Farm contractors need a crop-spraying drone that one crew can carry in a pick-up, set up at the field edge and fly all day by changing batteries. The buyer is a farm-machinery distributor. It sells and repairs the drones, renews the price each year, and wants few kinds of spare part.

The drone must take the distributor's own battery: 52.2 V, 30 Ah and 12.1 kg, with a body 274 × 82 mm and 302 mm high without its handle, and contacts facing down under its head. It is changed by hand without tools. The drone works in dust, rain and its own spray mist, with fertiliser and pesticide on every surface. The tank must lift out for rinsing, and the drone must know how much liquid is left.

The maker assembles motors and light-alloy and plastic goods. It has no composites shop, and assembly is by hand.

| Target | Limit |
|---|---|
| Volume | 30,000 a year |
| Tank and payload | 40 litres, 40 kg |
| Mass with battery; at take-off | 52 kg; 92 kg |
| Power in loaded hover | 12.8 kW |
| Loaded hover on one battery | 0.12 h |
| Spray flow | at least 14 L/min |
| Width and length over turning rotors | 3.4 m each |
| Footprint folded | 1.3 × 1.2 m |
| Filler mouth above ground | 0.9 m at most |
| Thrust the structure bears | twice that of loaded hover |
| One motor fails, tank full | controlled landing |
| Hard landing, tank full | twice the weight, on two feet |
| Works cost with one battery | $4,800 |

---

**What the loads come to**

1. At 92 kg the drone weighs 903 N. Eight rotors would carry 113 N each in hover and 230 N at the doubled load. A hard landing puts 2 × 903 / 2 = about 900 N on one foot.

**Lift inside 3.4 m**

2. I use four arms, each with two rotors on one axis.
   - Four single rotors lose, because one failed motor takes a whole corner away.
   - Eight rotors in a flat ring survive that failure. In a 3.4 m square each could be about 1.0 m across, or 6.2 m² in all. Four pairs at 1,372 mm sweep 5.9 m². The ring avoids one rotor working in another's wash, but needs eight arms, folds and latches. The cost aim decides for pairs.
3. Ideal hover power is 4 × 226 N × 7.9 m/s = 7.1 kW, so 12.8 kW allows an overall efficiency of 56%.
4. Each rotor sits directly on a bought outrunner of 48 rpm/V. It is rated at 10 N m with a 20 N m peak. It hovers near 1,500 rpm at about 8 N m, and draws 1.6 kW. A geared motor would be smaller, but adds eight reducers to seal against mist.
5. A 6004 bearing holds the hub both ways against 230 N, and a 6805 steadies it. Both run on a fixed hollow spindle.

**Arms that pass each other when folded**

6. The fold pins are skewed 12° about the tube, so front arms sink and rear arms rise as they fold. The folded pod centres lie at heights of about 357 and 762 mm. With upright pins they would stay near 520 and 590 mm, and the rear arms would have to swing in between the front rotors' blades.
7. The skew has a price: thrust presses the front arms onto their stops but tries to fold the rear ones. The rear rotor axes lie 3° from the pin about the tube, so 460 N a pair gives 460 × 0.763 × sin 3° = 18 N m. A motor whose partner has failed can add 20 N m. The hook pulls 49 mm from the pin, so both together would load it with 0.8 kN. The lever therefore passes 2 mm over centre, a sprung bolt locks it, and the claw wraps its pin. Two sensors in series report an open latch.
8. The pair bends the arm with 460 × 0.763 = 351 N m. If the 10 mm pin takes all of it, each fork cheek sees 5.8 kN and the pin about 460 MPa, so the pin is 420 steel and must be hardened, which its parts entry doesn't say yet.
9. The tube is bought carbon fibre, 50 × 46 mm. At the socket's mouth it sees 286 N m / 3,480 mm³ = 82 MPa. Aluminium of that size would weigh about 0.61 kg against 0.35 kg, or 1 kg more per drone.
10. One die-cast root fits all four corners, upside down on two. That is one tool and one casting.

**A frame round a tank that lifts out**

11. Two extruded 25 × 65 mm side beams join two forged end members that carry the hinge lugs. Welding would soften the T6 aluminium beside the lugs, so joints are bonded, dowelled and screwed. An extruded middle member ties the beams between tank and battery.
12. The tank is blown HDPE with 2.5 mm walls. It stands on three load cells, which measure what is left, and nothing fastens it down. A hard landing could throw it off, so this need is missed. One strap across it won't do. Behind the filler neck it would lie some 30 mm ahead of the two rear seats, and each millimetre of slack there would let the nose seat, 4 mm deep, rise about 11 mm. Ahead of the neck the arm cradles take its place on the beams. A hold-down for both nose and tail, which leaves the weighing free and clears the folded arms, has still to be worked out; the model has none. The filler rim is 792 mm above ground.
13. The battery drops behind the tank. Ribbed guides align it before the contacts meet, and a sprung latch holds it.
14. Two bent 25 × 2 mm tube loops form the landing gear. With 900 N at a foot less than 96 mm from the tube's line fore and aft, bending is at most 86 N m / 770 mm³ = 112 MPa.

**Getting liquid past a turning rotor**

15. The spray discs hang under the rear pods, in the downwash. A hose outside the lower rotor would have to cross the blades, so a steel pipe and a cable run through the spindle's 16 mm bore.
16. A 78 mm disc at 6,500 rpm has a rim speed of 26.5 m/s. Throwing 8 L/min takes 0.133 × 26.5² = 93 W, nearly all of the bought motor's rated 0.14 N m × 681 rad/s = 95 W, and air drag comes on top. At 7 L/min it takes 82 W. Two discs would give 14 to 16 L/min.
17. Each disc has its own pump under the tank, joined by 10 × 8 mm hose through a two-channel flow meter.

**Current, heat and wet**

18. Hover draws 12,800 / 52.2 = 245 A. The controllers sit on the arms beside their motors, with fins in the airflow. Each needs one supply pair across the hinge; controllers in the body would send three phase leads across.
19. Controllers have gaskets and sealed plugs. The nose and tail shells only shed splashes and drain, so boards and terminals under them are coated.

**How it is made**

- Die casting, A380: roots, levers, hubs, motor bases, brackets, leg sockets and controller housings. Walls are drafted; bores, seats, fork faces and threads are machined.
- Forging, 6061-T6: end members and blade clamps, where thrust or blade pull enters.
- Extruding: side beams and middle member.
- Moulding: ASA shells for sunlight; PA6-GF30 brackets and lances; PA6-CF40 blades; PP and HDPE for wet parts. Each blade is moulded round an aluminium tang, for an estimated pull of 4.4 kN at 2,500 rpm. The tang is anodised, as bare aluminium would corrode against the carbon.
- Die cutting: foam gaskets and bungs.
- Bought: frameless motors, bearings, carbon tubes, pump drives, atomizer motors, valves, radars, cameras, connectors and battery.

**Order of assembly**

1. Join beams and members; add guides, cradles, load cells and flow meter.
2. Fit landing gear and rear radar, then the power board and nose.
3. Build each arm on the bench. Its tested harness is drawn into the bare tube before the brackets and motors go on.
4. Pin the arms to the frame and set the stop screws.
5. Fit blades, lances and pod covers.
6. Lower in the tank, join two hoses, close the hoods and push in the battery.

For service, two hose nuts and three plugs free the tank. Two screws open the nose. An arm comes off by its hinge pin once its leads, and on a rear arm its hose, are undone.

**Check against the brief**

| Target | Verdict |
|---|---|
| Mass 52 kg | Missed: pieces and cables add up to about 56 kg by estimate. 4 kg must come out of castings, frame, landing gear and bought units, with each lightened part checked again under load. The motors have little to give, as hover takes 8 of their 10 N m |
| Tank 40 litres | To be tested by filling |
| Payload 40 kg at 92 kg | Missed until that weight comes out; about 36 kg for now |
| 12.8 kW in hover | To be tested, at 92 kg |
| Hover 0.12 h | Missed in work, at 0.104 h. The whole charge gives 1,566 Wh / 12.8 kW = 0.122 h, to be tested, with nothing held back. That leaves 8 s to land, so in work the flight controller lands the drone by itself at 15% charge. With a full tank this lasts 0.15 × 1,566 Wh / 12.8 kW = 66 s, and cuts the hover before it to 0.104 h; flights must show that it is enough. For 0.12 h before it, weight or rotor losses must fall until hover takes 0.85 × 1,566 Wh / 0.12 h = 11.1 kW |
| Flow 14 L/min | To be tested; 14 leaves each disc motor 13 W for drag, and if that is too little it must be a stronger one |
| 3.4 m over rotors | Met: about 3.1 × 2.8 m |
| Folded 1.3 × 1.2 m | Length met at about 1.15 m; width with blades tucked in to be tested |
| Filler 0.9 m | Met: 0.79 m |
| Twice hover thrust | Pin met once hardened: 460 MPa, where such steel yields above 1,000 MPa. Tube: 82 MPa; its maker must state the drilled tube's strength. Blades, see below, latch and castings to be tested |
| One motor out | To be tested: the rotor left on that arm needs 2,120 rpm, see below, and 2 × 8 = 16 N m of its motor's 20 N m peak. That is above the rated 10 N m, and draws at least 16 × 222 / 52.2 = 68 A through a 60 A plug, so heating during the landing must be worked out |
| Hard landing | Missed for the tank, which nothing holds down. Landing gear: tube 112 MPa; joints and side loads to be tested |
| Rain, mist, dust and farm chemicals | To be tested, above all on the motors, whose windings are air-cooled, and on ASA and PC, which pesticide solvents can crack |
| Battery changed by hand | Met by the sprung latch, if the distributor's pack has the one drawn on it. The brief names none, so the buyer must be asked; without it the frame needs its own |
| Tank lifts out; liquid left is known | Lifts out after two hose nuts and three plugs; weighing in flight to be tested |
| Cost | Not costed, so the parts must be priced; four arms, one root for all corners and one motor for all eight places serve it |
| 30,000 a year | Hand-assembly hours to be worked out |
| Few kinds of spare | Open: arm tubes and leg sockets still come in four kinds each, to be reduced |

The blade is the weakest point. PA6-GF30 would be cheaper and tougher, but moist blades of it are estimated to flutter from about 1,700 rpm. Doubled thrust needs 1,500 × √2 = 2,120 rpm, and so (2,120 / 1,700)² = 1.6 times the stiffness in twist. The blades are therefore PA6-CF40, which is estimated to be twice as stiff when moist and puts flutter at 1,700 × √2 = 2,400 rpm. That is only 13% in hand on an estimate, so one rotor must be whirled with moist blades before release. The model still has the parts not yet lightened.

design.py (build123d, millimetres) builds the pieces and their assembly, and ends with product, the parts list, where each made piece names the folder of its shop programs. Its other words: bodies: what moves as one, the first standing still; joins: how the copies of a body hold; joints: a tree, each at 0 in the pose drawn; stops: copies that meet at the end of a range; order: each copy with the way it comes from, and how far; show: about six seconds of the product at work; bends: pressed aside as the other moves; carries: the load of its use; yearly: how many are made in a year; spec: the ratings, loads, sizes and flows of such a product; drives: what moves each axis; tools: tool points with their payload; balances: it walks, flies, swims or balances; harnesses: wires and cables with their ends, holds and runs, cut to length. Part 1 of 4:

FILE: design.py
"""Crop-spraying drone: four folding arms, eight rotors in coaxial pairs, a 40 litre tank and two disc atomizers.

The nose points to +y, the right side is +x, and the feet stand on z = 0.
"""

from functools import cache
from math import asin, cos, degrees, radians, sin, sqrt, tan

from build123d import *


# ---------------------------------------------------------------- main sizes
ARM_LENGTH = 763  # from the fold to the rotor axis
ARM_D, ARM_WALL = 50, 2
ROTOR_R = 686
POD_AT = {"front": (842, 722, 520), "rear": (815, -722, 590)}  # right-hand pods
ARM_SWEEP = {"front": 33, "rear": -38}  # from the x axis
ARM_RISE = {"front": 0.8, "rear": -1.8}
POD_ROLL = {"front": -7.5, "rear": 9}  # about the tube
POD_LEAN = 3  # the rotor axes lean in
FOLD_SKEW = 12  # of the hinge pins, about the tube: front arms fold down, rear arms up
FOLD_ANGLE = {"front": 115.6, "rear": 125.6}
FOLD_PIN = (0, -18)  # in the arm: x along the tube, y toward the latch
BEAM_X, BEAM_Z, BEAM_SLOPE = 172.5, 566, 11  # middle of a side beam at y = 0; it rises to the rear
BEAM_W, BEAM_H, BEAM_WALL, BEAM_CAP = 25, 65, 2, 4
ROTOR_ANGLES = [285, 78, 174, 218, 357, 265, 192, 145]  # upper and lower: front right, front left, rear right, rear left
DRAFT = 1

X, Y, Z = Vector(1, 0, 0), Vector(0, 1, 0), Vector(0, 0, 1)
SIDES = (1, -1)
ENDS = ("front", "rear")
ADD, CUT, COMMON = Mode.ADD, Mode.SUBTRACT, Mode.INTERSECT


# ---------------------------------------------------------------- features, each used inside a BuildPart
def level(z):
    return Plane.XY.offset(z)


def across(y):
    """The plane at y on which sketches read (x, z); its normal is -y."""
    return Plane.XZ.offset(-y)


def along(x):
    """The plane at x on which sketches read (y, z)."""
    return Plane.YZ.offset(x)


def rect(x0, x1, y0, y1):
    return [(x0, y0), (x1, y0), (x1, y1), (x0, y1)]


def symmetric(half):
    """An outline from its half at positive x."""
    return half + [(-p[0], *p[1:]) for p in reversed(half)]


def four(x, y):
    return [(x, y), (-x, y), (-x, -y), (x, -y)]


def polar(r, angle):
    return r * cos(radians(angle)), r * sin(radians(angle))


def outline(plane, points, r=0):
    """A sketch through corners (x, y) or (x, y, radius); r rounds those that have no radius of their own."""
    with BuildSketch(plane) as sketch:
        turn = sum(a[0] * b[1] - b[0] * a[1] for a, b in zip(points, points[1:] + points[:1]))
        Polygon(*[p[:2] for p in (points if turn > 0 else points[::-1])], align=None)
        for p in points:
            if radius := (p[2] if len(p) > 2 else r):
                fillet(sketch.vertices().sort_by_distance((*p[:2], 0))[0], radius)
    return sketch.sketch


def pad(plane, points, height, taper=0, r=0, mode=ADD):
    """An extruded outline, which narrows by taper degrees away from its plane."""
    with BuildPart() as body:
        extrude(outline(Plane.XY, points, r), height)
        if taper:
            walls = [f for f in body.faces() if abs(f.normal_at().Z) < 0.5]
            draft(walls, Plane.XY, taper if height > 0 else -taper)
    add(plane.location * body.part, mode=mode)


def block(x0, x1, y0, y1, z0, z1, taper=0, r=0, mode=ADD):
    pad(level(z0), rect(x0, x1, y0, y1), z1 - z0, taper, r, mode)


def boss(at, d, height, way=Z, taper=0, mode=ADD):
    """A round boss that stands on a point."""
    top = d / 2 - height * tan(radians(taper))
    with BuildPart() as body:
        foot = (Align.CENTER, Align.CENTER, Align.MIN)
        Cone(d / 2, top, height, align=foot) if taper else Cylinder(d / 2, height, align=foot)
    add(Plane(at, z_dir=way).location * body.part, mode=mode)


def hole(at, d, depth, way=-Z, taper=0):
    boss(at, d, depth, way, taper, CUT)


def turned(profile, at=(0, 0, 0), way=Z, mode=ADD):
    """A body of revolution through corners (radius, height)."""
    with BuildPart() as body:
        revolve(outline(Plane.XZ, profile), Axis.Z)
    add(Plane(at, z_dir=way).location * body.part, mode=mode)


def hexagon(flats):
    return [polar(flats / sqrt(3), a) for a in range(0, 360, 60)]


def facets(plane, points, lean=0):
    """The planes through the sides of a convex outline, facing out, and leaning in along the plane's normal."""
    corners = [plane.from_local_coords(p) for p in points]
    middle = sum(corners, Vector()) / len(corners)
    planes = []
    for a, b in zip(corners, corners[1:] + corners[:1]):
        out = (b - a).cross(plane.z_dir).normalized()
        out = out if out.dot(a - middle) > 0 else -out
        planes.append(Plane(a, z_dir=out + plane.z_dir * tan(radians(lean))))
    return planes


def faceted(planes, r, inset=0, mode=ADD):
    """The body behind all the planes, its edges rounded to r; with an inset, the room behind a wall of that thickness."""
    with BuildPart() as body:
        Box(2000, 2000, 2000)
        for plane in planes:
            split(bisect_by=plane.offset(-r), keep=Keep.BOTTOM)
        offset(amount=r - inset)
    add(body.part, mode=mode)


def creases(part):
    """The edges at which a body's faces meet at an angle."""
    normals = {}
    for face in part.faces():
        for edge in face.edges().filter_by(lambda e: e.length > 0.001):
            normals.setdefault(edge, []).append(face.normal_at(edge @ 0.5))
    return [edge for edge, pair in normals.items() if pair[0].get_angle(pair[-1]) > 5]


def place(at, way=Z, x=None):
    """The place of a piece whose z axis points the given way."""
    return Plane(at, x_dir=x, z_dir=way).location


def point(location, *local):
    return (location * Pos(*local)).position


def direction(location, way):
    return point(location, *way) - location.position


FLIP = Rot(180, 0, 0)


# ---------------------------------------------------------------- skeleton
def tube_place(end, side, roll):
    """At the pod's middle, x outward along the tube."""
    x, y, z = POD_AT[end]
    sweep = ARM_SWEEP[end] if side > 0 else 180 - ARM_SWEEP[end]
    return Pos(side * x, y, z) * Rot(0, 0, sweep) * Rot(0, -ARM_RISE[end], 0) * Rot(side * roll, 0, 0)


CORNERS = [(end, side) for end in ENDS for side in SIDES]
UPRIGHT = [1, -1, -1, 1]  # one root serves all arms; on two of them it lies upside down
ARMS = [tube_place(*c, FOLD_SKEW + 90 * (1 - up)) * Pos(-ARM_LENGTH, 0, 0) for c, up in zip(CORNERS, UPRIGHT)]
HINGES = [arm * Pos(*FOLD_PIN) * Rot(90 * (1 - up), 0, 0) for arm, up in zip(ARMS, UPRIGHT)]
TIPS = [tube_place(end, side, POD_ROLL[end]) for end, side in CORNERS]
PODS = [tip * Rot(0, -POD_LEAN, 0) for tip in TIPS]
MOTORS = [pod * turn for pod in PODS for turn in (Pos(), FLIP)]
ROTOR_SENSE = [1, -1, -1, 1, -1, 1, 1, -1]  # 1: anticlockwise from above


def rotor_place(k):
    up = direction(PODS[k // 2], Z)
    return place(PODS[k // 2].position, up, Y.cross(up)) * Rot(0, 0, ROTOR_ANGLES[k]) * Rot(180 * (k % 2), 0, 0)


def member_place(hinge, outward):
    """An end member of the frame: midway between its hinge pins, y square to both and away from the tank."""
    pin = direction(hinge, Z)
    return place((0, hinge.position.Y, hinge.position.Z), (0, pin.Y, pin.Z), X * outward)


ROTORS = [rotor_place(k) for k in range(8)]
MEMBER = {"front": member_place(HINGES[0], 1), "rear": member_place(HINGES[2], -1)}
BEAM = Pos(0, 0, BEAM_Z) * Rot(-BEAM_SLOPE, 0, 0)  # y along the side beams


# ---------------------------------------------------------------- standard parts
CAP_HEAD = {3: (5.5, 3, 2.5), 4: (7, 4, 3), 5: (8.5, 5, 4), 6: (10, 6, 5)}  # ISO 4762: head, its height, key
BUTTON_HEAD = {3: (5.7, 1.65, 2), 4: (7.6, 2.2, 2.5), 5: (9.5, 2.75, 3), 6: (10.5, 3.3, 4), 8: (14, 4.4, 5)}  # ISO 7380
PAN_HEAD = {2.9: (5.5, 2.4), 3.5: (6.6, 2.9)}
LOCK_NUT = {4: (7, 3.2, 5), 5: (8, 4.7, 6.2), 8: (13, 6.8, 9.2)}  # flats, hexagon's height, height
PITCH = {3: 0.5, 4: 0.7, 5: 0.8, 6: 1, 8: 1.25}
CLEAR = {3: 3.4, 4: 4.5, 5: 5.5, 6: 6.6}
TAPPING_PILOT, TAPPING_CLEAR, PIN_DRAFT = 2.8, 3.9, 0.55  # for the 3.5 mm thread-forming screws
RIVET_NUT_HOLE, RIVET_NUT_HEAD = 7, 0.6


@cache
def make_cap_screw(d, length):
    head, high, key = CAP_HEAD[d]
    with BuildPart() as screw:
        turned([(0, -length), (d * 0.4, -length), (d / 2, d / 10 - length), (d / 2, 0), (head / 2, 0), (head / 2, high * 0.9), (head * 0.45, high), (0, high)])
        pad(level(high), hexagon(key), -high * 0.6, mode=CUT)
    return screw.part


@cache
def make_button_screw(d, length):
    head, high, key = BUTTON_HEAD[d]
    with BuildPart() as screw:
        turned([(0, -length), (d * 0.4, -length), (d / 2, d / 10 - length), (d / 2, 0), (head / 2, 0), (head / 2, high * 0.2), (key * 0.65, high), (0, high)])
        pad(level(high), hexagon(key), -high * 0.7, mode=CUT)
    return screw.part


@cache
def make_set_screw(d, length):
    with BuildPart() as screw:
        turned([(0, -length), (d * 0.4, -length), (d / 2, d / 10 - length), (d / 2, 0), (0, 0)])
        pad(Plane.XY, hexagon(d / 2), -d / 2, mode=CUT)
    return screw.part


@cache
def make_tapping_screw(d, length):
    head, high = PAN_HEAD[d]
    with BuildPart() as screw:
        turned([(0, -length), (d / 10, -length), (d / 2, d * 0.8 - length), (d / 2, 0), (head / 2, 0), (head / 2, high * 0.6), (head / 3, high), (0, high)])
        block(-d / 2, d / 2, -0.35, 0.35, high / 2, high, mode=CUT)
        block(-0.35, 0.35, -d / 2, d / 2, high / 2, high, mode=CUT)
    return screw.part


@cache
def make_lock_nut(d):
    flats, high, whole = LOCK_NUT[d]
    with BuildPart() as nut:
        pad(Plane.XY, hexagon(flats), high)
        boss((0, 0, high), flats * 0.94, whole - high, taper=18)
        hole((0, 0, 0), d, whole, Z)
    return nut.part


@cache
def make_rivet_nut():
    """M5, with a reduced head."""
    r, head = RIVET_NUT_HOLE / 2, RIVET_NUT_HEAD
    with BuildPart() as nut:
        turned([(2.8, head), (3.95, head), (3.95, 0), (r, 0), (r, -11.5), (r - 0.4, -11.9), (2.5, -11.9), (2.5, -6.4), (2.8, -6.4)])
    return nut.part


@cache
def make_ring(bore, outside, width):
    """A washer, a spacer or the ring of a bearing."""
    with BuildPart() as ring:
        turned(rect(bore / 2, outside / 2, 0, width))
    return ring.part


@cache
def make_standoff(length):
    """M4, with a stud of 8 mm."""
    with BuildPart() as standoff:
        pad(Plane.XY, hexagon(7), length)
        boss((0, 0, 0), 4, 8, -Z)
        hole((0, 0, length), 4, 8)
    return standoff.part


@cache
def make_dowel(d, length):
    with BuildPart() as dowel:
        boss((0, 0, 0), d, length)
        chamfer(dowel.edges().filter_by(GeomType.CIRCLE), 0.4)
    return dowel.part


@cache
def make_o_ring(bore, cord):
    with BuildPart() as ring:
        Torus((bore + cord) / 2, cord / 2)
    return ring.part


# ---------------------------------------------------------------- rotor drive; z from the pod's middle
MOTOR_SEAT = 55
MOTOR_SCREWS = four(18, 18)  # M5, driven down through the stator's bore before the rotor goes on
STATOR_D, STATOR_BORE, STATOR_Z, STATOR_H = 100, 66, 68, 33
SLOTS, POLES = 36, 42
BELL_D, BELL_BORE, BELL_TOP = 110, 106, 107.5
BASE_D, BASE_BOSS_TOP = 108, 64
SPINDLE_D, SPINDLE_NECK, SPINDLE_BORE = 25, 20, 16  # bearings 6805-2RS and 6004-2RS; hose and wires pass inside
SPINDLE_FOOT, SPINDLE_THREAD, SPINDLE_TOP = 52, 131, 145  # M20 x 1 at the top
LOW_BEARING_Z, LOW_BEARING_D, LOW_BEARING_TOP = 73, 37, 80
TOP_BEARING_Z, TOP_BEARING_D, TOP_BEARING_TOP = 98, 42, 110
CIRCLIP_GROOVE, CIRCLIP_WIDTH = 19, 1.3  # DIN 471, 20 x 1.2
HUB_WEB, HUB_TOP = (106, 109.5), 113
FAN_D, FAN_VANES, FAN_TOP = 130, 18, 115.5
FAN_SCREWS = [(0, 44), (0, -44)]
BLADE_BOLT_R, BLADE_SEAT, BLADE_EYE, BLADE_EYE_R, BLADE_BOLT_HOLE = 41, 121, 11, 17, 8.1
PIVOT_D, PIVOT_LENGTH = 12, 18  # the bolt clamps a steel sleeve, which stands in the hub and on which the blade swings
WASHER_T, WAVE_T, WAVE_GAP = 1, 1.2, 1.8  # a wave washer, 2.5 mm high when free, presses the two friction washers on the blade
BLADE_Z = BLADE_SEAT + WASHER_T + BLADE_EYE / 2
CLAMP_Z, CLAMP_T, CLAMP_BORE, CLAMP_TOP = BLADE_SEAT + 2 * WASHER_T + BLADE_EYE + WAVE_GAP, 5, 37, 142
CLAMP_DRAIN, CLAMP_DRAIN_Z = 3, 117  # two holes fling out what gets past the cap
PIVOT_FOOT, CAP_DRIP = CLAMP_Z - PIVOT_LENGTH, CLAMP_TOP + 1.2
SPINDLE_FIT, STATOR_SEAT = SPINDLE_D + 0.05, STATOR_BORE + 0.08  # shrink fits
LOW_JOURNAL, LOW_SEAT, TOP_SEAT = SPINDLE_D - 0.014, LOW_BEARING_D - 0.021, TOP_BEARING_D - 0.021  # g6 and N7: the rotor slides on with its bearings
STOCK = 0.4  # left on cast faces that are machined


@cache
def make_motor_base(machined=True):
    """Carries the stator on its barrel and the spindle in its middle."""
    seat, bore, top = STATOR_BORE / 2, SPINDLE_D / 2, STATOR_Z + STATOR_H - 8
    with BuildPart() as base:
        turned([(bore - STOCK, MOTOR_SEAT), (BASE_D / 2, MOTOR_SEAT), (BASE_D / 2 - 0.25, 63), (51.7, 63), (51.4, 58, 1), (35.3, 58, 1), (35, STATOR_Z + STOCK),
                (seat + 2 * STOCK, STATOR_Z + STOCK), (seat + STOCK, top), (31, top), (30, 58, 1), (17, 58, 1), (16.5, LOW_BEARING_Z - 2),
                (14.2, LOW_BEARING_Z), (13.8, LOW_BEARING_Z + STOCK), (bore - 2 * STOCK, LOW_BEARING_Z + STOCK)])
        for x, y in MOTOR_SCREWS:
            pad(Plane((x, y, 57), x_dir=(x, y, 0), z_dir=Z), [(-5.5, -5.5, 5), (5, -5.5), (5, 5.5), (-5.5, 5.5, 5)], BASE_BOSS_TOP - 57, 2)
            hole((x, y, MOTOR_SEAT), 5.9, BASE_BOSS_TOP - MOTOR_SEAT, Z, 1.5)
        for angle in range(0, 360, 30):  # cooling air; the phase leads leave by one of these
            pad(Plane(Rot(0, 0, angle) * Pos(0, 0, 59.5)), [(36.6, -7.8), (49.4, -10.4), (49.4, 10.4), (36.6, 7.8)], -5, 3, 2.5, CUT)
        if machined:
            turned([(STATOR_SEAT / 2, STATOR_Z), (37, STATOR_Z), (37, top), (seat - 0.5, top), (STATOR_SEAT / 2, top - 1)], mode=CUT)
            turned([(0, 50), (bore, 50), (bore, LOW_BEARING_Z), (16, LOW_BEARING_Z), (16, 75), (0, 75)], mode=CUT)
    return base.part


SPINDLE_PROFILE = [  # outside, from the top down
    (SPINDLE_NECK / 2 - 0.7, SPINDLE_TOP), (SPINDLE_NECK / 2, SPINDLE_TOP - 0.7), (SPINDLE_NECK / 2, TOP_BEARING_Z), (SPINDLE_D / 2 - 0.5, TOP_BEARING_Z),
    (LOW_JOURNAL / 2, TOP_BEARING_Z - 1), (LOW_JOURNAL / 2, LOW_BEARING_Z), (SPINDLE_FIT / 2, LOW_BEARING_Z - 1), (SPINDLE_FIT / 2, MOTOR_SEAT),
    (14.5, MOTOR_SEAT), (14.5, SPINDLE_FOOT)]


@cache
def make_spindle():
    """The fixed hollow axle. Its collar takes the upper rotor's lift."""
    with BuildPart() as spindle:
        turned([(SPINDLE_BORE / 2, SPINDLE_FOOT), (SPINDLE_BORE / 2, SPINDLE_TOP), *SPINDLE_PROFILE])
        turned(rect(CIRCLIP_GROOVE / 2, 11, TOP_BEARING_TOP, TOP_BEARING_TOP + CIRCLIP_WIDTH), mode=CUT)
    return spindle.part


@cache
def make_circlip():
    with BuildPart() as clip:
        boss((0, 0.5, 0), 23.2, 1.2)
        block(-5.8, 5.8, -12.8, -6, 0, 1.2, r=1.5)
        hole((0, 0, 0), CIRCLIP_GROOVE, 1.2, Z)
        block(-1.8, 1.8, -14, 0, 0, 1.2, mode=CUT)
        for side in SIDES:
            hole((side * 3.8, -10.9, 0), 2, 1.2, Z)
    return clip.part


@cache
def make_stator():
    with BuildPart() as stator:
        with BuildSketch(level(STATOR_Z)):
            Circle(STATOR_D / 2)
            Circle(STATOR_BORE / 2, mode=CUT)
            with PolarLocations(STATOR_D / 2, SLOTS, 180 / SLOTS):
                Rectangle(8, 1.6, mode=CUT)
        extrude(amount=STATOR_H)
        with BuildSketch(level(STATOR_Z - 3.5)):  # a coil on each tooth
            with PolarLocations(43, SLOTS):
                Rectangle(10, 6)
        extrude(amount=STATOR_H + 7)
    return stator.part


@cache
def make_magnet_ring():
    with BuildPart() as ring:
        turned(rect(BELL_BORE / 2, BELL_D / 2, STATOR_Z - 1, BELL_TOP))
        with BuildSketch(level(STATOR_Z)):
            with PolarLocations(STATOR_D / 2 + 2, POLES):  # 0.5 mm of air gap
                Rectangle(3, 6.4)
        extrude(amount=STATOR_H)
    return ring.part


@cache
def make_rotor_hub(machined=True):
    """Runs on the two bearings, and carries magnet ring, fan plate and blades."""
    low, top, spigot = LOW_SEAT / 2, TOP_SEAT / 2, BELL_BORE / 2
    under, over = HUB_WEB
    with BuildPart() as hub:
        turned([(low - STOCK, LOW_BEARING_Z + 0.9), (low + 0.5, LOW_BEARING_Z), (21.3, LOW_BEARING_Z), (21.8, 93), (23.8, 96), (24.1, under, 1), (49.8, under), (50.2, 102.5), (spigot + STOCK, 102.5),
                (spigot + 0.6, BELL_TOP - STOCK), (BELL_D / 2, BELL_TOP - STOCK), (BELL_D / 2 - 0.1, over), (24.5, over, 1), (24.3, HUB_TOP), (top - STOCK, HUB_TOP),
                (top - 2 * STOCK, TOP_BEARING_Z + STOCK), (low - 1, TOP_BEARING_Z + STOCK)])
        for side in SIDES:
            boss((side * BLADE_BOLT_R, 0, under + 1), 20, BLADE_SEAT - under - 1, taper=2)
            hole((side * BLADE_BOLT_R, 0, BLADE_SEAT), 6.2, BLADE_SEAT - under, taper=1.5)
        for x, y in FAN_SCREWS:
            boss((x, y, under + 1), 8, HUB_TOP - under - 1, taper=2)
        for angle in (50, 130, 230, 310):
            hole((*polar(37.5, angle), over), 21, 4, taper=3)
        if machined:
            turned([(0, 70), (low, 70), (low, TOP_BEARING_Z), (top, TOP_BEARING_Z), (top, HUB_TOP - 0.5), (top + 0.5, HUB_TOP), (0, HUB_TOP)], mode=CUT)
            turned(rect(spigot - 0.02, 56, 102, BELL_TOP), mode=CUT)  # 0.04 of play for the adhesive
            turned(rect(BELL_D / 2 - 0.2, 56, 102, HUB_TOP), mode=CUT)
            for side in SIDES:
                hole((side * BLADE_BOLT_R, 0, BLADE_SEAT), 8, BLADE_SEAT - under)
                hole((side * BLADE_BOLT_R, 0, BLADE_SEAT), PIVOT_D + 0.05, BLADE_SEAT - PIVOT_FOOT)
            for x, y in FAN_SCREWS:
                hole((x, y, HUB_TOP), 3, HUB_TOP - under)
    return hub.part


@cache
def make_fan_plate():
    """Its vanes draw air through the windings."""
    with BuildPart() as plate:
        turned([(22.6, HUB_TOP), (FAN_D / 2, HUB_TOP), (FAN_D / 2 - 0.1, FAN_TOP, 1), (22.7, FAN_TOP)])
        for k in range(FAN_VANES):
            pad(Plane(Rot(0, 0, 360 * k / FAN_VANES) * Pos(0, 0, HUB_TOP)), rect(BELL_D / 2 + 0.5, FAN_D / 2 - 0.3, -0.8, 0.8), -7.5, DRAFT)
        for side in SIDES:
            hole((side * BLADE_BOLT_R, 0, FAN_TOP), 20.2, 3, taper=2)
        for x, y in FAN_SCREWS:
            hole((x, y, FAN_TOP), CLEAR[3], 3)
    return plate.part


@cache
def make_blade_clamp(machined=True):
    """Its ears cover the blade roots; its ring holds the upper bearing in the hub."""
    spigot = TOP_BEARING_D / 2 - 0.03
    with BuildPart() as clamp:
        ear = BLADE_BOLT_R + 13
        pad(level(CLAMP_Z), symmetric([(10, -22), (31, -13, 12), (ear, -13, 12), (ear, 13, 12), (31, 13, 12), (10, 22)]), CLAMP_T, 5)
        turned([(16.9, TOP_BEARING_TOP - 1), (21.8, TOP_BEARING_TOP - 1), (23.2, CLAMP_Z), (27.5, CLAMP_Z), (26.7, CLAMP_TOP, 2.5), (16.2, CLAMP_TOP), (15.4, CLAMP_Z)])
        if machined:
            turned([(0, 105), (25, 105), (25, HUB_TOP + 1), (spigot, HUB_TOP + 1), (spigot, TOP_BEARING_TOP + 0.5), (spigot - 0.5, TOP_BEARING_TOP),
                    (CLAMP_BORE / 2, TOP_BEARING_TOP), (CLAMP_BORE / 2, CLAMP_TOP), (0, CLAMP_TOP)], mode=CUT)
            for side in SIDES:
                hole((side * BLADE_BOLT_R, 0, CLAMP_Z), BLADE_BOLT_HOLE, CLAMP_T, Z)
                hole((0, side * 24, CLAMP_DRAIN_Z), CLAMP_DRAIN, 8, -Y * side)
    return clamp.part


@cache
def make_wave_washer():
    """As fitted."""
    bow = WAVE_GAP - WAVE_T
    with BuildPart() as washer:
        with BuildSketch(Plane.XZ):
            with BuildLine():
                faces = [ThreePointArc((-12.1, z), (0, z + bow), (12.1, z)) for z in (0, WAVE_T)]
                for end in (0, 1):
                    Line(faces[0] @ end, faces[1] @ end)
            make_face()
        extrude(amount=13, both=True)
        add(make_ring(13, 24, 3), mode=COMMON)
    return washer.part


@cache
def make_spindle_cap():
    """Plugs the spindle; its brim sheds rain and spray outside the blade clamp's bore."""
    with BuildPart() as cap:
        brim, drip = CLAMP_BORE / 2 + 5, CAP_DRIP
        turned([(0, SPINDLE_TOP), (brim - 3.5, SPINDLE_TOP), (brim - 2, drip), (brim, drip), (brim - 0.1, drip + 1), (brim - 3, SPINDLE_TOP + 2, 2), (0, SPINDLE_TOP + 2)])
        turned([(6.3, SPINDLE_TOP), (SPINDLE_BORE / 2 + 0.3, SPINDLE_TOP), (SPINDLE_BORE / 2 + 0.2, SPINDLE_TOP - 7), (7.5, SPINDLE_TOP - 8), (6.5, SPINDLE_TOP - 8)])
    return cap.part


# An aluminium tang is moulded into each root, and keyed by five holes. It takes about half of the 4.4 kN that a blade pulls at 2500 rpm
TANG_T, TANG = 3, [(-15, -15, 14), (22, -13, 10), (43, -7, 4), (43, 7, 4), (22, 13, 10), (-15, 15, 14)]
TANG_HOLES = [(PIVOT_D + 0.2, (0, 0)), *[(4.5, (x, side * y)) for x, y in ((14, 6.2), (24, 4.7)) for side in SIDES], (4.5, (34, 0))]
BLADE_SECTIONS = [  # from the bolt: x, leading edge, trailing edge, thickness, land at the edges, pitch angle, rise
    (16, 15.5, -15.5, 8.5, 6, 0, 0), (40, 16, -17, 5.8, 5.2, 4, 0), (75, 21, -31, 6, 1.6, 16, 1), (120, 29, -54, 6, 0.9, 18, 3), (180, 32, -62, 6, 0.9, 17, 5),
    (270, 30, -57, 6, 0.9, 15, 8), (380, 25, -48, 6, 0.9, 12.5, 12), (490, 19, -40, 5, 0.9, 10.5, 16), (590, 11, -33, 3.2, 0.9, 9, 20),
    (ROTOR_R - BLADE_BOLT_R, -4, -30, 2, 0.9, 8, 23)]
AEROFOIL = [(0, 0), (0.07, 0.64), (0.26, 1), (0.62, 0.48), (1, 0)]  # share of the chord, and of the thickness: the mass lies well forward, against flutter


def blade_rows(count=28):
    """The sections at even steps, smoothed: a loft through uneven ones bulges."""
    first, last = BLADE_SECTIONS[0], BLADE_SECTIONS[-1]
    step = (last[0] - first[0]) / (count - 1)

    def row_at(x):
        a, b = next((a, b) for a, b in zip(BLADE_SECTIONS, BLADE_SECTIONS[1:]) if x <= b[0])
        return [u + (v - u) * (x - a[0]) / (b[0] - a[0]) for u, v in zip(a, b)]

    near = [[row_at(first[0] + (k + shift) * step) for shift in (-0.6, 0, 0.6)] for k in range(1, count - 1)]
    return [first, *[[sum(sizes) / 3 for sizes in zip(*rows)] for rows in near], last]


def blade_section(x, lead, trail, thick, land, pitch, rise, hand):
    """An aerofoil, fuller above than below, with blunt edges."""
    with BuildSketch(along(x)) as section:
        with BuildLine():
            skins = []
            for side, share in ((1, 0.75), (-1, 0.25)):
                share = share if pitch else 0.5
                stations = [(lead + (trail - lead) * s, full) for s, full in AEROFOIL]
                skins.append([(hand * y, rise + y * tan(radians(pitch)) + side * (land / 2 + (thick - land) * share * full)) for y, full in stations])
                Spline(*skins[-1])
            Line(skins[0][0], skins[1][0])
            Line(skins[0][-1], skins[1][-1])
        make_face()
    return section.sketch


@cache
def make_blade_tang():
    with BuildPart() as tang:
        pad(level(-TANG_T / 2), TANG, TANG_T)
        for d, spot in TANG_HOLES:
            hole((*spot, TANG_T / 2), d, TANG_T)
    return tang.part


@cache
def make_blade(hand=1, round_tang=True):
    """hand 1 turns anticlockwise from above."""
    with BuildPart() as blade:
        loft([blade_section(*row, hand) for row in blade_rows()])
        r = BLADE_EYE_R
        for side in SIDES:
            pad(Plane.XY, [(-r, -r, r - 1.3), (20, -r, 1), (20, r, 1), (-r, r, r - 1.3)], side * BLADE_EYE / 2, DRAFT)
        hole((0, 0, BLADE_EYE / 2), PIVOT_D + 0.2, BLADE_EYE)
        if round_tang:
            add(make_blade_tang(), mode=CUT)
    return blade.part


def make_blade_ccw():
    return make_blade(1)


def make_blade_cw():
    return make_blade(-1)


# ---------------------------------------------------------------- pod
BRACKET_GAP, BRACKET_EAR, BRACKET_PLATE, BRACKET_BOSS = 3, 9, 50, 43.5
BRACKET_NIP = 0.1  # the lands round the screws meet once each half has closed so far
BRACKET_PIN_X, BRACKET_PIN_D, BRACKET_PIN_L = 38, 5, 8  # a pin in each half stands in the tube, and sets the pod's roll and reach
BRACKET_SCREWS, BRACKET_ARCH = four(36, 35), symmetric([(15.8, BRACKET_GAP), (13.5, 30, 8), (6, 44, 4)])
TUBE_END = 45  # past the rotor axis
COVER_SCREWS, COVER_SEAT, COVER_END = [(-50, 42), (-50, -42)], 9, -70


@cache
def make_motor_bracket(machined=True):
    """Two of these close round the tube, each with a motor on its four legs."""
    tube = Rot(0, POD_LEAN, 0)
    with BuildPart() as bracket:
        boss(point(tube, -50, 0, 0), ARM_D + 8, 100, direction(tube, X))
        block(-43.5, 43.5, -42, 42, BRACKET_GAP, BRACKET_EAR, 2, 5)
        block(-44, 44, -50, 50, BRACKET_GAP, 40, 1.5, mode=COMMON)
        block(-30, 30, -30.5, 30.5, BRACKET_GAP, MOTOR_SEAT + STOCK, 1.5, 3)
        for x in (-25.5, -19, 19, 25.5):  # two ribs up each leg
            with BuildPart() as rib:
                block(x - 2, x + 2, -45, 45, BRACKET_GAP, MOTOR_SEAT - 1, DRAFT)
                pad(along(x - 5), symmetric([(41.5, 0), (39.5, 30), (27, MOTOR_SEAT)]), 10, mode=COMMON)
        block(-32, 32, -26.5, 26.5, BRACKET_GAP, BRACKET_PLATE, 1.5, mode=CUT)
        pad(across(50), BRACKET_ARCH, 100, mode=CUT)
        hole(point(tube, -50, 0, 0), ARM_D, 100, direction(tube, X))
        hole((0, 0, BRACKET_PLATE), 33, 8, Z, 3)
        for x, y in BRACKET_SCREWS:
            boss((x, y, BRACKET_GAP), 11.5, BRACKET_GAP - BRACKET_NIP, -Z, 3)
            hole((x, y, 0), 6.3, BRACKET_EAR, Z, 2.5)
        for x, y in MOTOR_SCREWS:
            boss((x, y, BRACKET_PLATE), 10.8, BRACKET_PLATE - BRACKET_BOSS, -Z, 3)
            hole((x, y, BRACKET_BOSS), 3.8, MOTOR_SEAT + 1 - BRACKET_BOSS, Z, 1.5)
        if machined:
            block(-40, 40, -40, 40, MOTOR_SEAT, 60, mode=CUT)
            for x, y in MOTOR_SCREWS:
                hole((x, y, MOTOR_SEAT), 5, MOTOR_SEAT - BRACKET_BOSS)
            for side in SIDES:
                hole((side * BRACKET_PIN_X, 0, 35), BRACKET_PIN_D, 15)
    return bracket.part


def pod_section(z, r, nose_r, nose_x):
    """An egg: a circle round the rotor axis, and a smaller one further out."""
    slant = 90 - degrees(asin((r - nose_r) / nose_x))
    (ax, ay), (bx, by) = polar(r, slant), polar(nose_r, slant)
    with BuildSketch(level(z)) as section:
        with BuildLine():
            ThreePointArc((ax, ay), (-r, 0), (ax, -ay))
            Line((ax, -ay), (nose_x + bx, -by))
            ThreePointArc((nose_x + bx, -by), (nose_x + nose_r, 0), (nose_x + bx, by))
            Line((nose_x + bx, by), (ax, ay))
        make_face()
    return section.sketch


@cache
def make_pod_cover():
    """Half of the foam cover; the other half is the same piece turned over."""
    rim, belt, lip, room = (58.5, 58, 1), (70, 56, 36), (BASE_D / 2 + 0.2, BASE_D / 2, 0.4), (63, 49, 36)
    with BuildPart() as cover:
        loft([pod_section(-65, *rim), pod_section(-28, *belt), pod_section(28, *belt), pod_section(65, *rim)], ruled=True)
        pad(across(0), rect(COVER_END, -30, -54, 54), -36, 3, 10)
        pad(across(0), rect(COVER_END - 3, -22, -36, 36), -65, 0.7, 8)  # over the controller's plugs
        split(bisect_by=Plane.XZ, keep=Keep.BOTTOM)
        with BuildPart(mode=CUT):
            loft([pod_section(-66, *lip), pod_section(-54, *lip), pod_section(-26, *room), pod_section(26, *room), pod_section(54, *lip), pod_section(66, *lip)], ruled=True)
            for x, z in COVER_SCREWS:
                hole((x, 70, z), 20, 71, -Y, DRAFT)  # leaves the screw's boss
        pad(across(0), rect(-90, -28, -30.5, 30.5), -58, 3, 6, CUT)
        for x, z in COVER_SCREWS:
            hole((x, 60, z), 11, 60 - COVER_SEAT, -Y, DRAFT)
            hole((x, 0, z), CLEAR[4], COVER_SEAT, Y)
    return cover.part


# ---------------------------------------------------------------- speed controller; x along the arm, z away from the tube
ESC_AT = (-75, 29)  # its pod end, and its open side from the tube's axis
ESC_L, ESC_W, ESC_H, ESC_WALL = 102, 60, 23, 2.2
ESC_FINS, ESC_FIN_PITCH, ESC_FIN_H = 13, 6.3, 9
ESC_LUG, ESC_SCREW_X, ESC_SCREW_Z = 37.5, -56, 10
ESC_SCREW_TAP, ESC_SCREW_DRILL = 6.7, 8  # blind, so that the housing stays tight
ESC_LID_SCREWS = [(x, side * 32.5) for x in (-9, -93, ESC_SCREW_X) for side in SIDES]
ESC_LID_T, ESC_GASKET_T, ESC_GASKET_GAP = 1, 1.5, 1
ESC_COLLAR, ESC_GASKET_HOLE = 5.2, 5.3  # the lid seats on a collar round each screw, which sets the foam's squeeze
ESC_BOARD, ESC_BOARD_Z = (-98, -3, -26.5, 26.5), 16
ESC_BOARD_SCREWS = [(x, side * y) for x, y in ((-82, 21), (-56, 23.5)) for side in SIDES]  # the second pair draws the bridge onto its pad
ESC_PAD, PAD_T, PAD_POCKET = (-69, -39, -21, 21), 1, 0.8
ESC_PIN_X, ESC_POWER_PINS, ESC_BUS_PINS, ESC_PIN_HOLES = -6.5, (-21, -13, 5, 13, 21), (-6.5, -4, -1.5), (3.2, 1)  # across the board
ESC_PLUG_Y, ESC_PLUG_Z, ESC_PLUG_END, ESC_SOCKET_FACE = 13.5, 9, 15, 7  # the supply's plug; the motor's lies opposite
THERMAL_PAD = rect(ESC_PAD[0] + 2, ESC_PAD[1] - 2, ESC_PAD[2] + 2, ESC_PAD[3] - 2)
LAMP_X = (-101, -86)
BOARD_T = 1.6
ESCS = [tip * Rot(90 - 90 * side, 0, 0) * Pos(*ESC_AT, 0) * Rot(-90, 0, 0) for tip in TIPS for side in SIDES]


@cache
def make_controller_housing(machined=True):
    half, floor = ESC_W / 2, ESC_H - 2.5
    with BuildPart() as housing:
        block(-ESC_L, 0, -half, half, 0, ESC_H, DRAFT, 4)
        for k in range(ESC_FINS):
            x = -6 - k * ESC_FIN_PITCH
            block(x - 1.2, x + 1.2, 1 - half, half - 1, ESC_H, ESC_H + ESC_FIN_H, 2.5)
        block(ESC_SCREW_X - 4, ESC_SCREW_X + 4, -ESC_LUG, ESC_LUG, 0, 16, 0.6, 1)
        for x, y in ESC_LID_SCREWS[:4]:
            boss((x, y, 0), 7.5, 8, taper=1.5)
        for x, y in ESC_LID_SCREWS:
            boss((x, y, 0), ESC_COLLAR, ESC_GASKET_GAP, -Z, 3)
        block(ESC_WALL - ESC_L, -ESC_WALL, ESC_WALL - half, half - ESC_WALL, 0, floor, 1.5, 2, CUT)
        block(-6, 4, -25.5, 25.5, 0, ESC_BOARD_Z, 1.5, mode=CUT)  # the socket fills this
        block(*ESC_PAD, floor, ESC_BOARD_Z + 0.3, 3, 3)  # takes the transistors' heat
        pad(level(ESC_BOARD_Z), THERMAL_PAD, PAD_POCKET, r=2, mode=CUT)
        for x, y in ESC_BOARD_SCREWS:
            boss((x, y, floor), 7, floor - ESC_BOARD_Z, -Z, 3)
            boss((x, y, ESC_H), 6.6, ESC_FIN_H - 3, taper=3)
            block(x - 3, x + 3, y, y / abs(y) * (half - 1.5), floor, ESC_BOARD_Z + 0.2, 3)
        block(LAMP_X[0] + 4, LAMP_X[1] - 3, -16, 16, floor, ESC_H, 3, 2, CUT)  # the lamp shines through
        if machined:
            for side in SIDES:
                hole((ESC_SCREW_X, side * ESC_LUG, ESC_SCREW_Z), 4, ESC_SCREW_TAP, -Y * side)
                hole((ESC_SCREW_X, side * ESC_LUG, ESC_SCREW_Z), 3.3, ESC_SCREW_DRILL, -Y * side)
            for x, y in ESC_LID_SCREWS[:4]:
                hole((x, y, -ESC_GASKET_GAP), 3, 8 + ESC_GASKET_GAP, Z)
            for x, y in ESC_LID_SCREWS[4:]:
                hole((x, y, -ESC_GASKET_GAP), 3, 6, Z)
                hole((x, y, -ESC_GASKET_GAP), 2.5, 7.2, Z)
            for x, y in ESC_BOARD_SCREWS:
                hole((x, y, ESC_BOARD_Z), 3, 6, Z)
                hole((x, y, ESC_BOARD_Z), 2.5, 8, Z)
    return housing.part


ESC_LID_SIDE = [(0, 37, 4), (-13, 37, 2), (-17, 30, 2), (ESC_SCREW_X + 8, 30, 2), (ESC_SCREW_X + 4, 37, 2), (ESC_SCREW_X - 4, 37, 2), (ESC_SCREW_X - 8, 30, 2),
                (17 - ESC_L, 30, 2), (13 - ESC_L, 37, 2), (-ESC_L, 37, 4)]
ESC_LID = ESC_LID_SIDE + [(x, -y, r) for x, y, r in reversed(ESC_LID_SIDE)]
ESC_GASKET_IN = [(x, y, 2) for x, y in rect(3 - ESC_L, -3, 3 - ESC_W / 2, ESC_W / 2 - 3)]


@cache
def make_controller_lid():
    with BuildPart() as lid:
        pad(Plane.XY, ESC_LID, -ESC_LID_T)
        for x, y in ESC_LID_SCREWS:
            hole((x, y, 0), CLEAR[3], ESC_LID_T)
    return lid.part


@cache
def make_controller_gasket():
    with BuildPart() as gasket:
        pad(Plane.XY, ESC_LID, ESC_GASKET_T)
        pad(Plane.XY, ESC_GASKET_IN, ESC_GASKET_T, mode=CUT)
        for x, y in ESC_LID_SCREWS:
            hole((x, y, 0), ESC_GASKET_HOLE, ESC_GASKET_T, Z)
    return gasket.part


def plug_nose(side, mode=ADD):
    """One corner is cut off, on the other hand in each plug, so that neither goes into the other's place."""
    nose = [(-10.5, -4.5), (10.5, -4.5), (10.5, 2), (8, 4.5), (-10.5, 4.5)]
    pad(along(0), [(side * (ESC_PLUG_Y + y), ESC_PLUG_Z + z) for y, z in nose], ESC_SOCKET_FACE, r=1, mode=mode)


@cache
def make_controller_socket():
    """A sealed header: soldered into the board, bedded in sealant in the housing's end wall, and closed over by the lid's gasket."""
    with BuildPart() as socket:
        block(-2.8, 1, -25.45, 25.45, 0, ESC_BOARD_Z - 0.05, 1.5)
        block(0.1, ESC_SOCKET_FACE, -26.5, 26.5, 0, ESC_BOARD_Z + 2)
        block(ESC_PIN_X - 3, -2, -24.5, 24.5, 4, ESC_BOARD_Z - BOARD_T)
        for pins, d in zip((ESC_POWER_PINS, ESC_BUS_PINS), ESC_PIN_HOLES):
            for y in pins:
                boss((ESC_PIN_X, -y, ESC_BOARD_Z - BOARD_T), d - 0.2, BOARD_T + 1.5)
        for side in SIDES:
            plug_nose(side, CUT)
            pad(across(side * ESC_PLUG_Y + 2), [(3.5, ESC_BOARD_Z + 2), (3.5, ESC_BOARD_Z + 2.9), (6.5, ESC_BOARD_Z + 2)], 4)  # the plug's latch drops behind this
    return socket.part


@cache
def make_controller_plug(side):
    """With a seal round its nose and one round each wire."""
    y, top = side * ESC_PLUG_Y, ESC_BOARD_Z + 2.1
    with BuildPart() as plug:
        plug_nose(side)
        pad(along(ESC_SOCKET_FACE), rect(y - 12, y + 12, 1.5, top - 1), ESC_PLUG_END - ESC_SOCKET_FACE, r=3)
        block(ESC_PLUG_END - 3, ESC_PLUG_END, y - 4, y + 4, top - 2, top)
        block(1.5, ESC_PLUG_END, y - 4, y + 4, top, top + 1.2)
        block(3.4, 7, y - 2.2, y + 2.2, top, top + 1.2, mode=CUT)
    return plug.part


def bare_board(size, holes, d=3.2, thickness=BOARD_T):
    with BuildPart() as board:
        block(*size, 0, thickness, r=2)
        for x, y in holes:
            hole((x, y, 0), d, thickness, Z)
    return board.part


@cache
def make_controller_board():
    with BuildPart() as board:
        add(bare_board(ESC_BOARD, ESC_BOARD_SCREWS))
        for pins, d in zip((ESC_POWER_PINS, ESC_BUS_PINS), ESC_PIN_HOLES):
            for y in pins:
                hole((ESC_PIN_X, y, 0), d, BOARD_T, Z)
    return board.part


@cache
def make_thermal_pad():
    with BuildPart() as sheet:
        pad(level(ESC_BOARD_Z), THERMAL_PAD, PAD_T, r=2)
    return sheet.part


@cache
def make_lamp_lens():
    x0, x1 = LAMP_X
    with BuildPart() as lens:
        block(x0, x1, -27, 27, ESC_H, ESC_H + ESC_FIN_H + 1, 3, 5)
        fillet(lens.edges().group_by(Axis.Z)[-1], 3)
        block(x0 + 2, x1 - 2, -25, 25, ESC_H, ESC_H + ESC_FIN_H - 1, 3, 3, CUT)
    return lens.part


HOLDER_TOP, HOLDER_X = ESC_LUG + 2.5, (ESC_AT[0] - ESC_L + 14, ESC_AT[0] - 14)
LINER_D, LINER_LENGTH, SADDLE_D = ARM_D + 3, 70, ARM_D + 2.4  # a rubber sleeve, squeezed by a fifth
HOLDER_SCREWS = [(ESC_AT[0] + ESC_SCREW_X, side * (ESC_AT[1] + ESC_SCREW_Z)) for side in SIDES]


@cache
def make_controller_holder():
    """One above and one below the tube: the screws into the two controllers draw them onto its rubber sleeve."""
    x0, x1 = HOLDER_X
    with BuildPart() as holder:
        block(x0, x1, -47, 47, ESC_LUG, HOLDER_TOP, 3, 6)
        block(x0 + 2, x1 - 2, -24, 24, ESC_LUG, 12, DRAFT, 3)
        for a, b in ((x0 + 4, (x0 + x1) / 2 - 1), ((x0 + x1) / 2 + 1, x1 - 4)):
            block(a, b, -22, 22, 12, ESC_LUG, DRAFT, 1.5, CUT)
        hole((x0, 0, 0), SADDLE_D, x1 - x0, X)
        for x, y in HOLDER_SCREWS:
            hole((x, y, HOLDER_TOP), CLEAR[4], 3)
    return holder.part


# ---------------------------------------------------------------- arm, fold and latch; x along the tube from the fold, z along the pin
STOP_X, TUBE_START, SLEEVE_END, SLEEVE_D = 58, 64, 142, 58
SOCKET_D = ARM_D + 0.1  # room for the adhesive
FORK_IN, FORK_OUT, FORK_SEAT, FORK_SEAT_END = 26.8, 35, 34.2, 11
STOP_SCREWS, STOP_PROUD = [(26.5, side * 21.8) for side in SIDES], 1  # they set the latch's preload
PIN_D, PIN_THREAD, PIN_HEAD, PIN_HEAD_H, PIN_KEY, PIN_KEY_DEPTH = 10, 11, 18, 4, 5, 3
TUBE_SCREW_X = 128
CATCH, LEVER_PIN, HOOK_PIN, LATCH_PIN_D = (46, 36), (84, 42), (104, 42), 6  # the hook pulls 2 mm past the lever's centre
LEVER_IN, LEVER_OUT = 4.2, 10
HOOK_T, HOOK_R, HOOK_IN, HOOK_BACK, HOOK_WEB, HOOK_TIP = 2, 3, 10.4, 14, (-50, -16), -68
HOOK_BEND = HOOK_BACK - HOOK_T - HOOK_R
CLAW_WRAP = 1.6  # the claw reaches so far back under its pin, and comes off only with the lever well open
LOCK_Y, LOCK_POST, LOCK_SEAT = 39.5, 132.5, 143  # a sprung bolt in the lever drops into a post on the root
LOCK_D, LOCK_HOLE, LOCK_BITE, LOCK_STROKE = 4, 4.3, 3, 4
LEVER_SENSOR_D, LEVER_SENSOR_L, LEVER_SENSOR_FACE = 4, 12, 38  # 1 mm under the hook's pin when the lever is shut
ROOT_RIB = 33.5


@cache
def make_arm_tube(k):
    """Drilled in a jig for its own corner: the holes for the brackets' pins give the pod its roll."""
    pod = ARMS[k].inverse() * PODS[k]
    with BuildPart() as tube:
        turned(rect(ARM_D / 2 - ARM_WALL, ARM_D / 2, TUBE_START, ARM_LENGTH + TUBE_END), way=X)
        hole((TUBE_SCREW_X, 0, 30), 4.1, 60)
        hole((HOOK_PIN[0], 30, 0), 6, 10, -Y)
        hole(point(pod, -BRACKET_PIN_X, 0, 35), BRACKET_PIN_D + 0.05, 70, direction(pod, -Z))
    return tube.part

@cache
def make_arm_root(machined=True):
    """A fork round the frame's lug, with a socket for the tube. Two screws in its cross wall are the stop of the spread arm."""
    gap = FORK_IN - 0.2
    with BuildPart() as root:
        for reach in (33, -33):
            pad(across(0), rect(-20, TUBE_START + 0.5, -FORK_OUT, FORK_OUT), reach, 1.2, 2.5)
        pad(level(-40), [(-15, 3, 8), (-14, -32, 13), (70, -32), (70, 32.5), (28, 32.5)], 80, mode=COMMON)
        turned([(0, TUBE_START - 2), (SLEEVE_D / 2, TUBE_START - 2), (SLEEVE_D / 2, SLEEVE_END - 2), (SLEEVE_D / 2 - 1.5, SLEEVE_END), (0, SLEEVE_END)], way=X)
        with BuildPart():  # the lever's lug
            pad(across(20), rect(LEVER_PIN[0] - 14, LEVER_PIN[0] + 14, -4, 4), -30, DRAFT)
            pad(level(-5), [(LEVER_PIN[0] + x, y, r) for x, y, r in symmetric([(11, 20, 0), (6, LEVER_PIN[1] + 6.5, 6)])], 10, mode=COMMON)
        with BuildPart():  # a rib for the lever's sensor, and the bolt's post, whose ramp pushes the bolt back
            pad(across(20), rect(LEVER_PIN[0], SLEEVE_END, -4, 4), -30, DRAFT)
            pad(level(-5), [(LEVER_PIN[0] + 4, 20), (LOCK_POST + 0.4, 20), (LOCK_POST, LOCK_Y + 3.2), (LOCK_POST - 3.4, LOCK_Y + 6.6), (LOCK_POST - 7, LOCK_Y + 6.6, 1),
                            (LOCK_POST - 7.4, ROOT_RIB, 2), (LEVER_PIN[0] + 4, ROOT_RIB)], 10, mode=COMMON)
        pad(along(-16), rect(-24.5, 45, -gap, gap), STOP_X + 16, 0.55, mode=CUT)
        pad(along(-16), rect(-45, 0, -gap, gap), 29, 0.55, mode=CUT)
        for side in SIDES:  # pockets between the crossed ribs
            for pocket in ([(22, 28), (56, 28), (39, 5)], [(17, 2), (17, 27), (35, 2)], [(60, 2), (60, 26), (43, 2)]):
                pad(across(-32), [(x, side * z) for x, z in pocket], -5, 4, 1.5, CUT)
        turned([(0, STOP_X - 1), (21.5, STOP_X - 1), (21.7, TUBE_START + STOCK), (ARM_D / 2 - 1.2, TUBE_START + STOCK), (ARM_D / 2 - 0.3, SLEEVE_END - 1.2),
                (ARM_D / 2 + 0.9, SLEEVE_END), (0, SLEEVE_END)], way=X, mode=CUT)
        if machined:
            turned([(0, TUBE_START), (SOCKET_D / 2, TUBE_START), (SOCKET_D / 2, SLEEVE_END), (0, SLEEVE_END)], way=X, mode=CUT)
            block(-20, FORK_SEAT_END, -40, 40, -FORK_IN, FORK_IN, mode=CUT)
            hole((*FOLD_PIN, 40), PIN_D, 80)
            hole((*LEVER_PIN, 5), LATCH_PIN_D, 10)
            hole((LOCK_POST + 1, LOCK_Y, 0), LOCK_HOLE, 10, -X)
            hole((HOOK_PIN[0], ROOT_RIB, 0), LEVER_SENSOR_D + 0.1, 10, -Y)
            hole((TUBE_SCREW_X, 0, 30), 4, 60)
            for side in SIDES:
                hole((*FOLD_PIN, side * FORK_SEAT), 20, 3, Z * side)
            for y, z in STOP_SCREWS:
                hole((STOP_X, y, z), 6, 7, X)
    return root.part


PIN_TIP, PIN_SHANK = -FORK_SEAT - 1 - PIN_THREAD, PIN_D - 0.03
PIN_PROFILE = [(0, PIN_TIP), (4, PIN_TIP), (4, 0.4 - FORK_SEAT), (PIN_SHANK / 2, 1.2 - FORK_SEAT), (PIN_SHANK / 2, FORK_SEAT),
               (PIN_HEAD / 2, FORK_SEAT), (PIN_HEAD / 2, FORK_SEAT + PIN_HEAD_H - 1), (PIN_HEAD / 2 - 1, FORK_SEAT + PIN_HEAD_H), (0, FORK_SEAT + PIN_HEAD_H)]


@cache
def make_hinge_pin():
    with BuildPart() as pin:
        turned(PIN_PROFILE)
        pad(level(FORK_SEAT + PIN_HEAD_H), hexagon(PIN_KEY), -PIN_KEY_DEPTH, mode=CUT)
        turned([(0, 0), (PIN_KEY / 2 - 0.05, 0), (PIN_KEY / 2 - 0.05, PIN_KEY_DEPTH), (0, PIN_KEY_DEPTH + 1.47)], (0, 0, FORK_SEAT + PIN_HEAD_H), -Z, CUT)
    return pin.part


BUSH_D = 12  # the seat, H7; the wrapped bush is sold oversize and drawn as fitted


@cache
def make_hinge_bush():
    with BuildPart() as bush:
        turned([(PIN_D / 2, -6), (BUSH_D / 2 - 0.2, -6), (BUSH_D / 2, -5.4), (BUSH_D / 2, 0), (9, 0), (9, 1), (PIN_D / 2, 1)])
    return bush.part


@cache
def make_latch_lever(machined=True):
    """From its pivot. Shut, its tail lies on the tube."""
    rest, seat = ARM_D / 2 - LEVER_PIN[1], LOCK_SEAT - LEVER_PIN[0]
    with BuildPart() as lever:
        pad(level(-12), [(-7.5, -7.5), (51, -7.5), (54, -11.8), (59.5, -13.2), (63, rest), (92, rest), (122, -4), (120, 0), (91, rest + 5, 10), (69, rest + 5, 6),
                         (seat + 0.05, -6.8), (seat - 0.35, 8, 3), (-7, 8, 6)], 24)
        pad(across(rest), [(-12, -LEVER_OUT), (50, -LEVER_OUT), (128, -7), (128, 7), (50, LEVER_OUT), (-12, LEVER_OUT)], -30, DRAFT, mode=COMMON)
        with BuildPart(mode=CUT):
            pad(across(-8), rect(-12, 70, -LEVER_IN - 0.3, LEVER_IN + 0.3), -17, 1.2)
            pad(level(-12), [(-12, -9), (50, -9), (49.5, 4.5), (7.5, 4.5), (7.3, 10), (-12, 10)], 24, mode=COMMON)
        if machined:
            hole((0, 0, 12), LATCH_PIN_D + 0.1, 24)
            hole((HOOK_PIN[0] - LEVER_PIN[0], 0, 12), LATCH_PIN_D, 24)
            hole((seat + 1, LOCK_Y - LEVER_PIN[1], 0), 6, 11, -X)
    return lever.part


@cache
def make_lock_barrel():
    """The fixed part of an index plunger, from its shoulder; its spring lies inside."""
    with BuildPart() as barrel:
        boss((0, 0, 0), 6, 9, -Z)
        pad(Plane.XY, hexagon(7), 10)
        hole((0, 0, 10), LOCK_D + 0.06, 19)
    return barrel.part


@cache
def make_lock_bolt():
    tip, r = LOCK_POST - LOCK_BITE - LOCK_SEAT, LOCK_D / 2
    with BuildPart() as bolt:
        turned([(0, tip), (r - 0.4, tip), (r, tip + 0.4), (r, 10), (4, 10), (3.2, 15), (6, 18, 1), (6, 21, 1), (0, 21)])
    return bolt.part


def hook_cheek():
    """The outline of the hook's cheek below its bend, from the pivot: the claw wraps the catch pin."""
    reach = Vector(*CATCH) - Vector(*HOOK_PIN)
    pull = reach.normalized()
    touch, down = reach + pull * LATCH_PIN_D / 2, Vector(-pull.Y, pull.X)
    heel, throat = touch + down * 1.3, touch - down * 3.4
    tip = heel + (down - pull) * CLAW_WRAP
    return [(HOOK_WEB[0], HOOK_BEND, 0), (HOOK_WEB[0], 7.5, 1), (-60, 7.5, 5), (HOOK_TIP, 2, 5), (HOOK_TIP, tip.Y - 2.6, 3), (tip.X + 0.3, tip.Y - 2.6, 1), (tip.X, tip.Y, 1),
            (heel.X, heel.Y, 2.5), (throat.X, throat.Y, 1.5), (-42, throat.Y, 2), (-36, -7.5, 2), (7.5, -7.5, 7), (7.5, 7.5, 7), (HOOK_WEB[1], 7.5, 1), (HOOK_WEB[1], HOOK_BEND, 0)]


@cache
def make_latch_hook():
    """A channel bent from sheet; its two claws draw the frame's catch pin."""
    out = HOOK_IN + HOOK_T
    with BuildPart() as hook:
        pad(along(HOOK_WEB[0]), [(0, -out), (HOOK_BACK, -out, HOOK_R + HOOK_T), (HOOK_BACK, out, HOOK_R + HOOK_T), (0, out), (0, HOOK_IN), (HOOK_BACK - HOOK_T, HOOK_IN, HOOK_R),
                                 (HOOK_BACK - HOOK_T, -HOOK_IN, HOOK_R), (0, -HOOK_IN)], HOOK_WEB[1] - HOOK_WEB[0])
        split(bisect_by=across(HOOK_BEND), keep=Keep.BOTTOM)
        for side in SIDES:
            pad(level(side * HOOK_IN), hook_cheek(), side * HOOK_T)
        hole((0, 0, out), LATCH_PIN_D + 0.1, 2 * out)
    return hook.part


SENSOR_AT = (33, 32)  # on the lug's lower plate, under the hook's claw
BUNG_X, BUNG_T, BUNG_D, BUNG_HOLES = (-520, -12), 10, ARM_D - 2 * ARM_WALL + 0.6, [(15, 6), (10, -12)]  # from the pod; harness and hose


@cache
def make_latch_sensor():
    with BuildPart() as sensor:
        block(-7, 7, -4, 4, 0, 5, r=1)
    return sensor.part


@cache
def make_tube_bung():
    """Holds harness and hose inside the tube. It is threaded on at the harness board, and drawn in with the finished harness, lugs first."""
    with BuildPart() as bung:
        boss((0, 0, -BUNG_T / 2), BUNG_D, BUNG_T)
        for d, y in BUNG_HOLES:
            hole((0, y, BUNG_T / 2), d, BUNG_T)
    return bung.part


# ---------------------------------------------------------------- frame; an end member's y runs from its hinge pins away from the tank
BEAM_IN, BEAM_OUT = BEAM_X - BEAM_W / 2, BEAM_X + BEAM_W / 2
WEB_Y, WEB_T, FLANGE_Y, FLANGE_Z, FLANGE_IN = 4, 3.5, 38, 37, 33.2
LUG_IN, LUG_OUT, LUG_SEAT, LUG_FLOOR = 19, 25.9, 25.7, 12  # the lug's two plates; the harness passes between them
LUG_EYE, LUG_STOP, STOP_Y = 12.3, STOP_X - STOP_PROUD, 8
SEAT_REACH, SEAT_DEPTH, SEAT_CUTTER, SLOT_CUTTER = 11, 10, 12, 20
TAB_X, TAB_END, TAB_DOWEL = (BEAM_OUT - BEAM_WALL - 7.5, BEAM_OUT - BEAM_WALL), -60, 6
TOWARD_TANK = {"front": 1, "rear": -1}  # the beams leave the front member upward, the rear one downward
BOARD_POSTS, BOARD_SPACER = [(92, 26), (-92, 26), (-92, -6), (92, -6)], 20
NOSE_SCREWS = [(x, -26) for x in (-128, -45, 45, 128)]
SOCKET_SCREWS = {"front": (142, 112), "rear": (127, 103)}  # x, under the lower flange
FLANGE_SCREW_Y = 23
TOP_SCREWS, TAIL_SCREWS = {"front": (-26, 26), "rear": (-52, 52)}, (-65, 65)  # load cell or battery socket; rear tub
GROMMET_AT, GROMMET_D = (196.5, -8), 16  # the hose passes the web here
HOOD_SCREWS, HOOD_SEAT = [(side * x, 30) for side in SIDES for x in (91, 119)], -4.7  # on the rear member's back, reached from the battery's bay
CROSS_Y, CROSS_Z, CROSS_W, CROSS_H, CROSS_PORTS = -124, 590, 16, 50, (-19, 19)
CROSS_SLEEVE = 8  # its screws clamp the beam's inner wall through sleeves


def flange_place(x, y, side):
    """On the drafted outer face of the upper (1) or lower (-1) flange, z outward."""
    return Pos(x, WEB_Y, side * FLANGE_Z) * Rot(-side * DRAFT, 0, 0) * Pos(0, y - WEB_Y, 0) * Rot(0, 90 - 90 * side, 0)


def lug_places(end):
    """The right-hand arm and its lug, in their member; the lug's y is the member's."""
    k = CORNERS.index((end, 1))
    arm, hinge = (MEMBER[end].inverse() * p for p in (ARMS[k], HINGES[k]))
    pin = direction(hinge, Z)
    return arm, place(hinge.position, pin, Y.cross(pin))


def tab_screws(end):
    s = TOWARD_TANK[end]
    return [(-18, s * 24), (-18, -s * 9.5), (-53, s * 23.5), (-53, s * 4.5)]


def tab_dowels(end):
    """They square the frame."""
    return [(y, TOWARD_TANK[end] * z) for y, z in ((-18, 7), (-53, 14))]


def member_lands(end):
    """Where screws go into the flanges: x, and 1 for the upper flange."""
    return [(side * x, -1) for x in SOCKET_SCREWS[end] for side in SIDES] + [(x, 1) for x in TOP_SCREWS[end]] + [(x, -1) for x in TAIL_SCREWS if end == "rear"]


def member_posts(end):
    return BOARD_POSTS + NOSE_SCREWS * (end == "front")


def lug_inboard(end):
    """The channel's end, along the lug's x."""
    return TOWARD_TANK[end] * BEAM_OUT - lug_places(end)[1].position.X
